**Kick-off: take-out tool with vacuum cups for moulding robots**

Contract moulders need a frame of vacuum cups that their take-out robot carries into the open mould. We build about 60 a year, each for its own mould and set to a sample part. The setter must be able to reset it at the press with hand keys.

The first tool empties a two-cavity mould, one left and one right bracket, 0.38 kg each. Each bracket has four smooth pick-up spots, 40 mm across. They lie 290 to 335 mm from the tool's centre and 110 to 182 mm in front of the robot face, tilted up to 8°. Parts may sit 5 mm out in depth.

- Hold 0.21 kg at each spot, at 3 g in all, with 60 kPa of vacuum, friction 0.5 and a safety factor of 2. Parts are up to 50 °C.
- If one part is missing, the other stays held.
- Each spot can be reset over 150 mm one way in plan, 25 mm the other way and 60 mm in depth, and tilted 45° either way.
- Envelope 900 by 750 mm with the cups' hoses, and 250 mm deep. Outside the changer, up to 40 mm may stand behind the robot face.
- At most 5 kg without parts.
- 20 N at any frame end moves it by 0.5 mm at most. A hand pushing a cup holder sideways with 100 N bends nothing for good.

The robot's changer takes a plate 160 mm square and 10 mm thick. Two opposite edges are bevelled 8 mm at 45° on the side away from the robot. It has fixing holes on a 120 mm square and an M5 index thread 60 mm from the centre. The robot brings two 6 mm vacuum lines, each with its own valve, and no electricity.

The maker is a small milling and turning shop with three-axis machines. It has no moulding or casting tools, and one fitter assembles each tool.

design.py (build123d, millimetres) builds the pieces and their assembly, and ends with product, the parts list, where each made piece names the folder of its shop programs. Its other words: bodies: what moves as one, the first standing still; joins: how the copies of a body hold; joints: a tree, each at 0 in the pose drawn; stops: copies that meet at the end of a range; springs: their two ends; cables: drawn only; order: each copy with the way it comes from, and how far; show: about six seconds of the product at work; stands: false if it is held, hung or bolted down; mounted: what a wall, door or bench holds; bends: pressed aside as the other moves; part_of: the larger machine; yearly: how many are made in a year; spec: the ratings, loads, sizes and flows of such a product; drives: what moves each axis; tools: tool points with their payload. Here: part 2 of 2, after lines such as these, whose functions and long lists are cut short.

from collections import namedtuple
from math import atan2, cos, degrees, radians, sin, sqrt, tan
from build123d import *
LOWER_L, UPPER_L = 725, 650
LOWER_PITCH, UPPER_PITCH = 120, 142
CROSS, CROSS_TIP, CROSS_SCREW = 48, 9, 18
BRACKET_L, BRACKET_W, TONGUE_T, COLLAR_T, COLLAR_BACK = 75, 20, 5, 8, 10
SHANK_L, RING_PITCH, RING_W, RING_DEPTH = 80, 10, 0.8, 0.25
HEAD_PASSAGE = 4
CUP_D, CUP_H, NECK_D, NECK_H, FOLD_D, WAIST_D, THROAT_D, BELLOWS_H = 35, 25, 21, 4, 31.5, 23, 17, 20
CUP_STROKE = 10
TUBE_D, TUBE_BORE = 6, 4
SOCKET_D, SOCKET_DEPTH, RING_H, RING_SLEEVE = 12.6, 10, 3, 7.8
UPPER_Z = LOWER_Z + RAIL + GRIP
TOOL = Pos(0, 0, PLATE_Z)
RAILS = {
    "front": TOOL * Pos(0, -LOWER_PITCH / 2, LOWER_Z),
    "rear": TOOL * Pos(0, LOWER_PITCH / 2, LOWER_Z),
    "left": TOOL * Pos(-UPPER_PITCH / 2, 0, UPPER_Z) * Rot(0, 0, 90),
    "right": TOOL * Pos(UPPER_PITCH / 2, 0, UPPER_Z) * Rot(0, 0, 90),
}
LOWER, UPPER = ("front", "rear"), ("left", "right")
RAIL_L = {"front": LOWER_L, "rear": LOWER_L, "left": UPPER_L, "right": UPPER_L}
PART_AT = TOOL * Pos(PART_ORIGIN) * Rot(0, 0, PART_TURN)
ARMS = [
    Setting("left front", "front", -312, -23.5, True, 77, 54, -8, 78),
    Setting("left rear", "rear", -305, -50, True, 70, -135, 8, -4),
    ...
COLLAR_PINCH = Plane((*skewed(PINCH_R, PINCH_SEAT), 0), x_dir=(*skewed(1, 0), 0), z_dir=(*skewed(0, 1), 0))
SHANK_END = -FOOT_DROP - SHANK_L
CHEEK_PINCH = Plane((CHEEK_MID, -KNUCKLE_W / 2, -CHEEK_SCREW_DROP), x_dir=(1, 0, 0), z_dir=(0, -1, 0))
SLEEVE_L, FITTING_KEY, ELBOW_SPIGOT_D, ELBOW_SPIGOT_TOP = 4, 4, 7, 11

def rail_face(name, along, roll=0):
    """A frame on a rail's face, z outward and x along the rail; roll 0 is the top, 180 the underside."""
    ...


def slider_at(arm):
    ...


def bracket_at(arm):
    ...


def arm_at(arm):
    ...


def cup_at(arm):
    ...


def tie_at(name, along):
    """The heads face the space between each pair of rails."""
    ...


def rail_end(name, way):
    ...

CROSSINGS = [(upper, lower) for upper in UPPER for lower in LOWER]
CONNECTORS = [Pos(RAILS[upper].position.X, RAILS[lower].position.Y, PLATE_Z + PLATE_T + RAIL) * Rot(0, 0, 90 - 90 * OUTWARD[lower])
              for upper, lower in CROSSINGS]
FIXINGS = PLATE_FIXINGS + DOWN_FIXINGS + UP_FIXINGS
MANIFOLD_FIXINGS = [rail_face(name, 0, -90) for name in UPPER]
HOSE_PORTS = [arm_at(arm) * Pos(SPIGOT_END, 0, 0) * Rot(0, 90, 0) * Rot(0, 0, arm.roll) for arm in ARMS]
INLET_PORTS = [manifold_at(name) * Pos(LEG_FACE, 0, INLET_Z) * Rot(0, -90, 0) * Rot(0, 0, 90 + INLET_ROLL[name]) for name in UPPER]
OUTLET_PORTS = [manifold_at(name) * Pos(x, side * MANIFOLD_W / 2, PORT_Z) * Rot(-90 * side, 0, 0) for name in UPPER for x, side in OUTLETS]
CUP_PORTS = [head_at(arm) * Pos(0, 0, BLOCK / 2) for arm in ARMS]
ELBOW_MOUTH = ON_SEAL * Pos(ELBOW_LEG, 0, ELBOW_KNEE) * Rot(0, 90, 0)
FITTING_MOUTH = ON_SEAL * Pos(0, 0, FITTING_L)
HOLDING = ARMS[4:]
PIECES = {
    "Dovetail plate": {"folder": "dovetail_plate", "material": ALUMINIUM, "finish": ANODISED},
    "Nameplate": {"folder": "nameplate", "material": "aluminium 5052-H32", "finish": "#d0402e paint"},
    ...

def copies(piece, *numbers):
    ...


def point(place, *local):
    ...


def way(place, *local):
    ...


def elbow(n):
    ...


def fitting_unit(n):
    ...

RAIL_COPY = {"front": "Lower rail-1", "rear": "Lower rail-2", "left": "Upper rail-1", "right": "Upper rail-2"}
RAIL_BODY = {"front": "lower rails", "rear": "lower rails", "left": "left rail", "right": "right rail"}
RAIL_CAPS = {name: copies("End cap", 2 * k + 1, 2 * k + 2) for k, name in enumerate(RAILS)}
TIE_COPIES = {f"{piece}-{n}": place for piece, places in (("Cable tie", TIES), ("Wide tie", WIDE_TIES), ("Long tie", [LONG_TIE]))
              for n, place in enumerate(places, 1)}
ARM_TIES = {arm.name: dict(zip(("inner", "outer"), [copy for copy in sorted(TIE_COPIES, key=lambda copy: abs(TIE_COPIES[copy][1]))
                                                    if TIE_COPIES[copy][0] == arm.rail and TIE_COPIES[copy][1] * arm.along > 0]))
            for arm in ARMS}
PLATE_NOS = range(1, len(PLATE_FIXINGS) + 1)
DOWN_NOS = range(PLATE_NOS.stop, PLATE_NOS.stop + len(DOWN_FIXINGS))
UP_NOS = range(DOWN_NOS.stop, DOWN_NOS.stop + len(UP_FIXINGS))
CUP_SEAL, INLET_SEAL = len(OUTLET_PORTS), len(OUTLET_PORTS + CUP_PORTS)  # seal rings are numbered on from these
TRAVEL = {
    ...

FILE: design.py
    "left near reach": ((-20.5, ["Clamp bracket-4", "Upper rail-1"]), (25.2, ["Clamp bracket-4", "Bracket screw-7"])),
    "left near height": ((-51, ["Swivel arm-4", "Clamp bracket-4"]),),
    "left near tilt": ((-119.4, ["Cup nipple-4", "Swivel arm-4"]), (105.4, ["Cup nipple-4", "Swivel arm-4"])),
    "right front inner tie": ((-82.2, ["Cable tie-2", "Cross connector-3"]), (119.7, ["Cable tie-2", "Cable tie-3"])),
    "right front outer tie": ((-112.7, ["Cable tie-3", "Cable tie-2"]), (89.2, ["Cable tie-3", "Clamp bracket-5"])),
    "right front along": ((-201.9, ["Clamp bracket-5", "Cable tie-3"]), (28.5, ["Double nut-5", "End cap-2"])),
    "right front reach": ((-17.5, ["Clamp bracket-5", "Lower rail-1"]), (28.2, ["Clamp bracket-5", "Bracket screw-9"])),
    "right front height": ((-47.4, ["Swivel arm-5", "Clamp bracket-5"]),),
    "right front tilt": ((-104.4, ["Cup nipple-5", "Swivel arm-5"]), (120.4, ["Cup nipple-5", "Swivel arm-5"])),
    "right rear inner tie": ((-59.2, ["Cable tie-6", "Cross connector-4"]), (131.7, ["Cable tie-6", "Cable tie-7"])),
    "right rear outer tie": ((-147.7, ["Cable tie-7", "Cable tie-6"]), (43.2, ["Cable tie-7", "Clamp bracket-6"])),
    "right rear along": ((-190.9, ["Clamp bracket-6", "Cable tie-7"]), (39.5, ["Double nut-6", "End cap-4"])),
    "right rear reach": ((-9.5, ["Clamp bracket-6", "Lower rail-2"]), (34.6, ["Pinch screw-6", "Clamp bracket-5"])),
    "right rear height": ((-44, ["Swivel arm-6", "Clamp bracket-6"]),),
    "right rear tilt": ((-112.4, ["Cup nipple-6", "Swivel arm-6"]), (112.4, ["Cup nipple-6", "Swivel arm-6"])),
    "right far inner tie": ((-5.2, ["Wide tie-4", "Cross connector-4"]), (153.7, ["Wide tie-4", "Wide tie-5"])),
    "right far outer tie": ((-122.7, ["Wide tie-5", "Wide tie-4"]), (36.2, ["Wide tie-5", "Clamp bracket-7"])),
    "right far along": ((-158.9, ["Clamp bracket-7", "Wide tie-5"]), (37, ["Double nut-7", "End cap-8"])),
    "right far reach": ((-14.5, ["Clamp bracket-7", "Upper rail-2"]), (31.2, ["Clamp bracket-7", "Bracket screw-13"])),
    "right far height": ((-39, ["Swivel arm-7", "Clamp bracket-7"]),),
    "right far tilt": ((-112.4, ["Cup nipple-7", "Swivel arm-7"]), (112.4, ["Cup nipple-7", "Swivel arm-7"])),
    "right near inner tie": ((-68.7, ["Cable tie-10", "Cable tie-9"]), (104.2, ["Cable tie-10", "Cross connector-3"])),
    "right near outer tie": ((-15.2, ["Cable tie-9", "Clamp bracket-8"]), (157.7, ["Cable tie-9", "Cable tie-10"])),
    "right near along": ((-22, ["Double nut-8", "End cap-7"]), (172.9, ["Clamp bracket-8", "Cable tie-9"])),
    "right near reach": ((-13.5, ["Clamp bracket-8", "Upper rail-2"]), (32.2, ["Clamp bracket-8", "Bracket screw-15"])),
    "right near height": ((-55.4, ["Swivel arm-8", "Clamp bracket-8"]),),
    "right near tilt": ((-105.4, ["Cup nipple-8", "Swivel arm-8"]), (119.4, ["Cup nipple-8", "Swivel arm-8"])),
}

bodies = {"plate": ["Dovetail plate-1"], "lower rails": [], "left rail": [], "right rail": []}
joints, stops, springs, joins = [], [], [], []


def setting(name, kind, on, moves, at, axis, holds_by, **more):
    """A joint that is set by hand, with its stops."""
    ends = TRAVEL[name]
    joints.append({"name": name, "type": kind, "on": on, "moves": moves, "at": at, "axis": axis,
                   "range": [end for end, _ in ends], "holds_by": holds_by, **more})
    stops.extend({"joint": name + ".slide" * (kind == "turn-slide"), "at": end, "between": pair} for end, pair in ends)


def rail_way(name):
    return way(RAILS[name], 1, 0, 0)


def pushed(arms, to_the_end, ties=("inner", "outer")):
    """These arms' ties, pushed out of the way toward the rail's end or toward its middle."""
    return {f"{arm.name} {tie} tie": TRAVEL[f"{arm.name} {tie} tie"][(arm.along > 0) == to_the_end][0] for arm in arms for tie in ties}


def cleared(*rails):
    return pushed([arm for arm in ARMS if arm.rail in rails], True)


for name in RAILS:
    bodies[RAIL_BODY[name]] += [RAIL_COPY[name], *RAIL_CAPS[name]]
    joins += [[cap, RAIL_COPY[name], "press"] for cap in RAIL_CAPS[name]]
# The plate's screws are reached from the robot face, with the tool out of its changer.
setting("frame shift", "slide", "plate", "lower rails", point(RAILS["front"]), rail_way("front"), ["Channel nut-1", RAIL_COPY["front"]],
        after=cleared(*LOWER))

for k, name in enumerate(UPPER):
    crossings, fixings = f"{name} crossings", [*DOWN_NOS[4 * k:4 * k + 4], *UP_NOS[2 * k:2 * k + 2]]
    outlets, inlet = range(4 * k + 1, 4 * k + 5), len(ARMS) + k + 1
    bodies[crossings] = copies("Cross connector", 2 * k + 1, 2 * k + 2) + copies("Channel nut", *fixings) + copies("Rail screw", *fixings)
    bodies[RAIL_BODY[name]] += [f"Manifold-{k + 1}", f"Manifold screw-{k + 1}", f"Channel nut-{UP_NOS.stop + k}", *elbow(inlet),
                                *[copy for n in outlets for copy in fitting_unit(n)],
                                *copies("Seal ring", *outlets, INLET_SEAL + k + 1)]
    setting(f"{name} rail across", "slide", "lower rails", crossings, point(CONNECTORS[2 * k]), rail_way("front"),
            [f"Channel nut-{fixings[0]}", RAIL_COPY["front"]], after=cleared(*LOWER))
    # These two screws point up, outside the plate's edges: a straight driver reaches them from the robot's side wherever the rail is set.
    setting(f"{name} rail along", "slide", crossings, RAIL_BODY[name], point(RAILS[name]), rail_way(name),
            [f"Channel nut-{fixings[4]}", RAIL_COPY[name]], after=cleared(name))

for n, arm in enumerate(ARMS, 1):
    slider, holder, post, swivel, lip = (f"{arm.name} {link}" for link in ("slider", "bracket", "arm", "head", "lip"))
    pivot, cup = arm_at(arm), cup_at(arm)
    bodies[slider] = [f"Double nut-{n}", f"Washer strip-{n}", *copies("Bracket screw", 2 * n - 1, 2 * n)]
    bodies[holder] = [f"Clamp bracket-{n}", f"Pinch screw-{n}"]
    bodies[post] = [f"Swivel arm-{n}", f"Pinch screw-{len(ARMS) + n}"]
    # The elbow also swivels on its stud, and so follows its tube
    bodies[swivel] = [f"Swivel head-{n}", f"Cup nipple-{n}", f"Bellows-{n}", *elbow(n), f"Spigot ring-{n}", f"Seal ring-{CUP_SEAL + n}"]
    bodies[lip] = [f"Cup lip-{n}"]
    joins.append([f"Bellows-{n}", f"Cup nipple-{n}", "snap"])
    # A tie is no axis: the setter pushes it along for a small move, and for a large one snips it and ties anew
    for tie, other in (("inner", "outer"), ("outer", "inner")):
        strap, copy = f"{arm.name} {tie} tie", ARM_TIES[arm.name][tie]
        bodies[strap] = [copy]
        setting(strap, "slide", RAIL_BODY[arm.rail], strap, point(tie_at(*TIE_COPIES[copy])), rail_way(arm.rail),
                [copy, RAIL_COPY[arm.rail]], after=pushed([arm], other == "outer", [other]))
    setting(f"{arm.name} along", "slide", RAIL_BODY[arm.rail], slider, point(slider_at(arm)), rail_way(arm.rail),
            [f"Double nut-{n}", RAIL_COPY[arm.rail]], after=pushed([arm], False))
    setting(f"{arm.name} reach", "slide", slider, holder, point(bracket_at(arm)), way(bracket_at(arm), -1, 0, 0),
            [f"Washer strip-{n}", f"Clamp bracket-{n}"])
    flush = round(bracket_at(arm).position.Z - COLLAR_T / 2 - (pivot.position.Z + SHANK_END), 1)  # the shank still fills its collar
    setting(f"{arm.name} height", "turn-slide", holder, post, point(pivot), (0, 0, 1), [f"Clamp bracket-{n}", f"Swivel arm-{n}"],
            range={"slide": [TRAVEL[f"{arm.name} height"][0][0], flush], "turn": [-180, 180]}, comes_out=True,
            after={f"{arm.name} reach": TRAVEL[f"{arm.name} reach"][1][0]})
    setting(f"{arm.name} tilt", "hinge", post, swivel, point(pivot), way(pivot, 1, 0, 0), [f"Swivel arm-{n}", f"Swivel head-{n}"])
    # Vacuum folds the bellows; vented, they spring back. The cup is one piece, which also bends sideways
    joints.append({"name": f"{arm.name} bellows", "type": "slide", "on": swivel, "moves": lip, "at": point(cup, 0, 0, CUP_H),
                   "axis": way(cup, 0, 0, 1), "range": [-CUP_STROKE, 0], "holds_by": "load"})
    springs.append({"copy": f"Bellows-{n}", "from": [swivel, point(cup)], "to": [lip, point(cup, 0, 0, BELLOWS_H)]})

SUPPLY_ANCHOR = "left far inner tie"
bodies[SUPPLY_ANCHOR].append("Supply tie-1")
joins.append(["Supply tie-1", "Long tie-1", "tie"])

SUCKED_IN = {f"{arm.name} bellows": -CUP_STROKE * cos(radians(arm.tilt)) for arm in HOLDING}
TAKEN_OFF = 150
bodies["moulding"] = ["Moulding-1"]
# The workpiece is not guided: it lies on four lips, and vacuum alone holds it
joints.append({"name": "workpiece", "type": "slide", "on": "lower rails", "moves": "moulding", "at": point(PART_AT), "axis": [0, 0, 1],
               "range": [-CUP_STROKE, TAKEN_OFF], "loose": True, "after": SUCKED_IN})

# ---------------------------------------------------------------- order of assembly
UP, DOWN = (0, 0, 1), (0, 0, -1)


def put(names, side, travel):
    return {"put": [names] if isinstance(names, str) else names, "from": side, "travel": travel}


def outward(names, place, travel=20):
    return put(names, way(place, 0, 0, 1), travel)


def slid_in(names, name, along):
    """Into a slot by the rail's nearer end."""
    return put(names, way(RAILS[name], 1 if along > 0 else -1, 0, 0), RAIL_L[name] / 2 - abs(along) + CROSS)


def lower_beam(k, name):
    """The rail takes its nuts on the bench; their balls keep them in place while it is carried and turned."""
    nuts = [slid_in(f"Channel nut-{n}", name, s * LOWER_PITCH / 2) for n, s in zip(PLATE_NOS[2 * k:], (-1, 1))]
    return [{"group": f"{name} beam", "steps": [{"put": [RAIL_COPY[name]]}, *nuts]}, put(f"@{name} beam", UP, 30)]


def crossing(k, upper, lower):
    """A connector with its three nuts started slides into the lower rail, and is tightened there from above."""
    steps = [{"put": [f"Cross connector-{k + 1}"]}]
    for n in (*DOWN_NOS[2 * k:2 * k + 2], UP_NOS[k]):
        steps += [outward(f"Rail screw-{n}", FIXINGS[n - 1]), put(f"Channel nut-{n}", way(FIXINGS[n - 1], 0, 0, -1), 10)]
    return [{"group": f"{upper} {lower} crossing", "steps": steps}, slid_in(f"@{upper} {lower} crossing", lower, RAILS[upper].position.X)]


def upper_beam(k, name):
    """The rail takes its manifold on the bench, slides over two connectors' keys and nuts, and is tightened from below."""
    outlets, inlet = range(4 * k + 1, 4 * k + 5), len(ARMS) + k + 1
    steps = [{"put": [RAIL_COPY[name]]}, slid_in(f"Channel nut-{UP_NOS.stop + k}", name, 0),
             put(f"Manifold-{k + 1}", UP, 30), outward(f"Manifold screw-{k + 1}", MANIFOLD_FIXINGS[k]),
             outward(f"Seal ring-{INLET_SEAL + k + 1}", INLET_PORTS[k]), outward(elbow(inlet), INLET_PORTS[k])]
    for n in outlets:
        steps += [outward(f"Seal ring-{n}", OUTLET_PORTS[n - 1]), outward(fitting_unit(n), OUTLET_PORTS[n - 1])]
    return [{"group": f"{name} beam", "steps": steps}, put(f"@{name} beam", rail_way(name), (UPPER_L + LOWER_PITCH) / 2 + CROSS)]


def bracket_steps(n, arm):
    return [slid_in(f"Double nut-{n}", arm.rail, arm.along), outward(f"Clamp bracket-{n}", slider_at(arm)),
            outward(f"Washer strip-{n}", slider_at(arm)), outward(copies("Bracket screw", 2 * n - 1, 2 * n), slider_at(arm))]


def arm_steps(n, arm):
    hose, cup = HOSE_PORTS[n - 1], CUP_PORTS[n - 1]
    steps = [{"put": [f"Swivel arm-{n}"]}, put(f"Swivel head-{n}", way(arm_at(arm), -1, 0, 0), 30),
             outward(f"Pinch screw-{len(ARMS) + n}", arm_at(arm) * CHEEK_PINCH.location),
             outward(f"Spigot ring-{n}", hose), outward(elbow(n), hose), outward(f"Seal ring-{CUP_SEAL + n}", cup),
             outward(f"Cup nipple-{n}", cup), outward([f"Bellows-{n}", f"Cup lip-{n}"], cup)]
    return [{"group": f"{arm.name} cup arm", "steps": steps}, put(f"@{arm.name} cup arm", UP, SHANK_L),
            outward(f"Pinch screw-{n}", bracket_at(arm) * COLLAR_PINCH.location)]


order = [{"put": ["Dovetail plate-1"]}, put("Nameplate-1", UP, 10), put(copies("Nameplate screw", 1, 2), UP, 15),
         put("Blanking screw-1", UP, 15),
         *[step for k, name in enumerate(LOWER) for step in lower_beam(k, name)],
         put(copies("Rail screw", *PLATE_NOS), DOWN, 20),
         *[step for k, rails in enumerate(CROSSINGS) for step in crossing(k, *rails)],
         *[step for k, name in enumerate(UPPER) for step in upper_beam(k, name)],
         *[step for n, arm in enumerate(ARMS, 1) for step in bracket_steps(n, arm)],
         *[step for n, arm in enumerate(ARMS, 1) for step in arm_steps(n, arm)],
         *[outward(cap, rail_end(name, end)) for name in RAILS for cap, end in zip(RAIL_CAPS[name], (-1, 1))],
         {"put": [*TIE_COPIES], "in_place": "tied"}, {"put": ["Supply tie-1"], "in_place": "tied"},
         put("Moulding-1", UP, 100)]

# ---------------------------------------------------------------- vacuum tubes, 6 x 4 polyurethane
# The tool has no electrics. Supply: two vacuum lines from the robot, -60 kPa, each with its own valve, blow-off and switch there.
# Left line -> left manifold -> the four left cups; right line -> right manifold -> the four right cups.
# Both supply tubes are tied to the left upper rail, so that no pull reaches an elbow. They stay with the tool, and part
# at the couplings on the robot's arm, one plug and one socket so that they can't be swapped; drawn only to the tool's edge
# Points count from the robot face; at a Slot the tube lies in a rail's slot.
Slot = namedtuple("Slot", "rail roll along")
TUBE_SUNK = 3.5
BRANCH_OUTLETS = (0, 2, 3, 1, 5, 7, 6, 4)
BRANCHES = {
    "left front": [(-87, -50, 64), (-98, -60, 46), (-114, -60, 34), Slot("front", 0, -130), Slot("front", 0, -150), (-188, -61, 37),
                   (-239, -76, 42), (-282, -76, 25), (-297, -75, 5), (-306, -73, -2), (-338, -75, -2), (-352, -79, 14), (-356, -74, 38),
                   (-353, -53, 56), (-337, -39, 65)],
    "left rear": [(-88, 52, 62), (-96, 60, 48), (-113, 60, 34), Slot("rear", 0, -130), Slot("rear", 0, -145), (-186, 63, 43),
                  (-230, 85, 27), Slot("rear", -90, -274), Slot("rear", -90, -290), (-321, 76, 19), (-344, 72, 1), (-360, 43, -14),
                  (-359, 10, -9), (-349, -6, 5), (-339, -13, 22)],
    "left far": [(-72, 50, 70), (-86, 73, 66), (-88, 96, 57), (-86, 111, 53), Slot("left", -90, 145), Slot("left", -90, 205),
                 (-82, 240, 51), (-86, 246, 52), (-106, 256, 66), (-118, 244, 83), (-111, 223, 100), (-79, 220, 102), (-66, 234, 96)],
    "left near": [(-65, -34, 71), (-87, -75, 64), (-88, -87, 57), (-86, -97, 53), Slot("left", -90, -125), Slot("left", -90, -280),
                  (-87, -304, 53), (-111, -317, 70), (-119, -315, 83)],
    "right front": [(84, -48, 68), (100, -60, 53), (123, -60, 36), Slot("front", 0, 150), Slot("front", 0, 250), (278, -62, 38),
                    (297, -73, 38), (321, -90, 23), (330, -99, 22), (342, -120, 38)],
    "right rear": [(84, 47, 68), (103, 59, 53), (120, 60, 41), Slot("rear", 0, 148), Slot("rear", 0, 253), (287, 60, 38),
                   (322, 61, 48), (350, 60, 46), (389, 47, 18), (370, 14, -10), (340, 5, 11)],
    "right far": [(71, 51, 72), (83, 67, 68), (88, 79, 63), (86, 101, 53), Slot("right", 90, 130), Slot("right", 90, 195),
                  (86, 225, 49), (90, 241, 38), (95, 259, 25), (98, 285, 21), (93, 309, 46), (87, 307, 63)],
    "right near": [(71, -72, 72), (85, -109, 67), (88, -148, 54), (85, -171, 52), Slot("right", 90, -197), Slot("right", 90, -275),
                   (88, -300, 52), (106, -312, 54), (127, -315, 64), (140, -310, 86)],
}
SUPPLIES = {
    "left": [(-97, 55, 70), (-84, 75, 82), (-69, 105, 83), (-56, 121, 68), (-55, 127.5, UPPER_Z), (-56, 134, 34), (-75, 152, 16),
             (-114, 160, -2), (-208, 170, -10), (-269, 154, -20), (-335, 143, -23), (-385, 176, -21), (-430, 238, -20)],
    "right": [(30, 53, 51), (11, 90, 59), (-12, 100, 72), (-44, 117, 68), (-53.5, 121, UPPER_Z), (-57, 127, 30), (-77, 151, 6),
              (-119, 148, -7), (-163, 151, -18), (-251, 131, -22), (-348, 113, -23), (-410, 125, -22), (-447, 195, -20)],
}


def in_socket(body, mouth, outward_way):
    """The tube's end on its seat in a push-in socket, and where it passes the release ring."""
    heading = Vector(way(mouth, 0, 0, outward_way))
    return [(body, Vector(point(mouth, 0, 0, z)), heading) for z in (-SOCKET_DEPTH, RING_H)][::outward_way]


def laid(body, item):
    if isinstance(item, Slot):
        face = rail_face(item.rail, item.along, item.roll)
        return RAIL_BODY[item.rail], Vector(point(face, 0, 0, -TUBE_SUNK)), Vector(way(face, 1 if item.along > 0 else -1, 0, 0))
    return body, Vector(point(TOOL, *item)), None


def tube(run):
    """Free points take the heading of a smooth curve through their neighbours."""
    through = []
    for k, (body, here, heading) in enumerate(run):
        if heading is None:
            before = here - run[k - 1][1]
            after = run[k + 1][1] - here if k + 1 < len(run) else before
            heading = (before.normalized() * after.length + after.normalized() * before.length).normalized()
        through.append([body, tuple(here), tuple(heading)])
    return {"d": TUBE_D, "finish": "#a9adb3 plastic", "through": through}


def branch(n, arm):
    items, source = BRANCHES[arm.name], RAIL_BODY[arm.name.split()[0]]
    carriers = [source if k == 0 else RAIL_BODY[arm.rail] for k in range(len(items) - 2)] + [f"{arm.name} arm", f"{arm.name} head"]
    return tube([*in_socket(source, OUTLET_PORTS[BRANCH_OUTLETS[n]] * FITTING_MOUTH, 1), *map(laid, carriers, items),
                 *in_socket(f"{arm.name} head", HOSE_PORTS[n] * ELBOW_MOUTH, -1)])


def supply(k, name):
    items = SUPPLIES[name]
    carriers = [RAIL_BODY[name]] * 2 + [SUPPLY_ANCHOR] * 5 + ["plate"] * (len(items) - 7)
    return tube([*in_socket(RAIL_BODY[name], INLET_PORTS[k] * ELBOW_MOUTH, 1), *map(laid, carriers, items)])


cables = [branch(n, arm) for n, arm in enumerate(ARMS)] + [supply(k, name) for k, name in enumerate(UPPER)]

PLACED = {"frame shift": 15, "left rail across": 12, "right rail across": -12, "left rail along": -8, "right rail along": 8,
          **{f"{arm.name} along": 15 if arm.along > 0 else -15 for arm in ARMS},
          **{f"{arm.name} reach": 12 if abs(arm.reach) < 45 else -12 for arm in ARMS}, "left front reach": 8}
AIMED = {f"{arm.name} {axis}": by for arm in ARMS for axis, by in (("height.slide", 16), ("height.turn", 25), ("tilt", 35))}
show = [{"move": {**SUCKED_IN, "workpiece": -CUP_STROKE}, "seconds": 0.7},
        {"move": dict.fromkeys([*SUCKED_IN, "workpiece"], 0), "seconds": 0.4},
        {"move": {"workpiece": 0.8 * TAKEN_OFF}, "seconds": 0.7},
        {"move": PLACED, "seconds": 0.9},
        {"move": AIMED, "seconds": 0.9},
        {"move": {name: -by for name, by in AIMED.items() if "slide" not in name}, "seconds": 0.9},
        {"move": dict.fromkeys([*PLACED, *AIMED], 0), "seconds": 0.9},
        {"move": {"workpiece": 0}, "seconds": 0.7},
        {"move": {**SUCKED_IN, "workpiece": -CUP_STROKE}, "seconds": 0.5}]

# ---------------------------------------------------------------- ratings
VACUUM_BAR = 0.6  # below the room's pressure, not above it
CUP_PAYLOAD = 0.21  # kg a cup, for parts up to 50 C: a 35 mm cup holds 25 N at -60 kPa; friction 0.5, safety 2, at 3 g
IN_SOCKET = (0, 0, -SLEEVE_L - 2)
VACUUM = {"of": "air", "bar": VACUUM_BAR, "bore": HEAD_PASSAGE - 0.5}
flows = [{**VACUUM, "in": point(cup_at(arm), 0, 0, BELLOWS_H - 1), "out": point(hose * ELBOW_MOUTH, *IN_SOCKET)}
         for arm, hose in zip(ARMS, HOSE_PORTS)]
flows += [{**VACUUM, "in": point(outlet * FITTING_MOUTH, *IN_SOCKET), "out": point(INLET_PORTS[n // 4] * ELBOW_MOUTH, *IN_SOCKET)}
          for n, outlet in enumerate(OUTLET_PORTS)]

product = {
    "name": "Modular vacuum cup EOAT frame",
    "yearly": 60,  # built to order from the kit, each for its own mould
    "pieces": PIECES,
    "stands": False, "mounted": ["Dovetail plate-1"], "part_of": "take-out robot of an injection-moulding machine",
    "drives": [],  # a passive tool: the robot carries it and supplies the vacuum
    "tools": [{"on": f"Cup lip-{n}", "at": point(cup_at(arm), 0, 0, CUP_H), "payload_kg": CUP_PAYLOAD} for n, arm in enumerate(ARMS, 1)],
    "bodies": bodies, "joins": joins, "joints": joints, "stops": stops, "springs": springs, "cables": cables,
    "bends": [["Long tie-1", "Upper rail-2"]],
    "order": order, "show": show,
    "spec": {
        "grams": 4100,
        "mates": [["Manifold-1", "G1/8"], ["Swivel head-1", "G1/8"], ["Dovetail plate-1", f"holes {LOWER_PITCH}"]],
        "loads": [{"on": RAIL_COPY[name], "newtons": 20, "way": [0, 0, -1], "at": point(rail_end(name, 1), 0, 0, -10)} for name in ("front", "left")]
        + [{"on": "Cup nipple-4", "newtons": 32, "way": [0, 0, 1], "at": point(cup_at(ARMS[3]))}]
        + [{"on": "Swivel head-4", "newtons": 100, "way": push, "at": point(arm_at(ARMS[3]))} for push in ([1, 0, 0], [0, 1, 0])],  # a hand
        "flows": flows,
    },
}
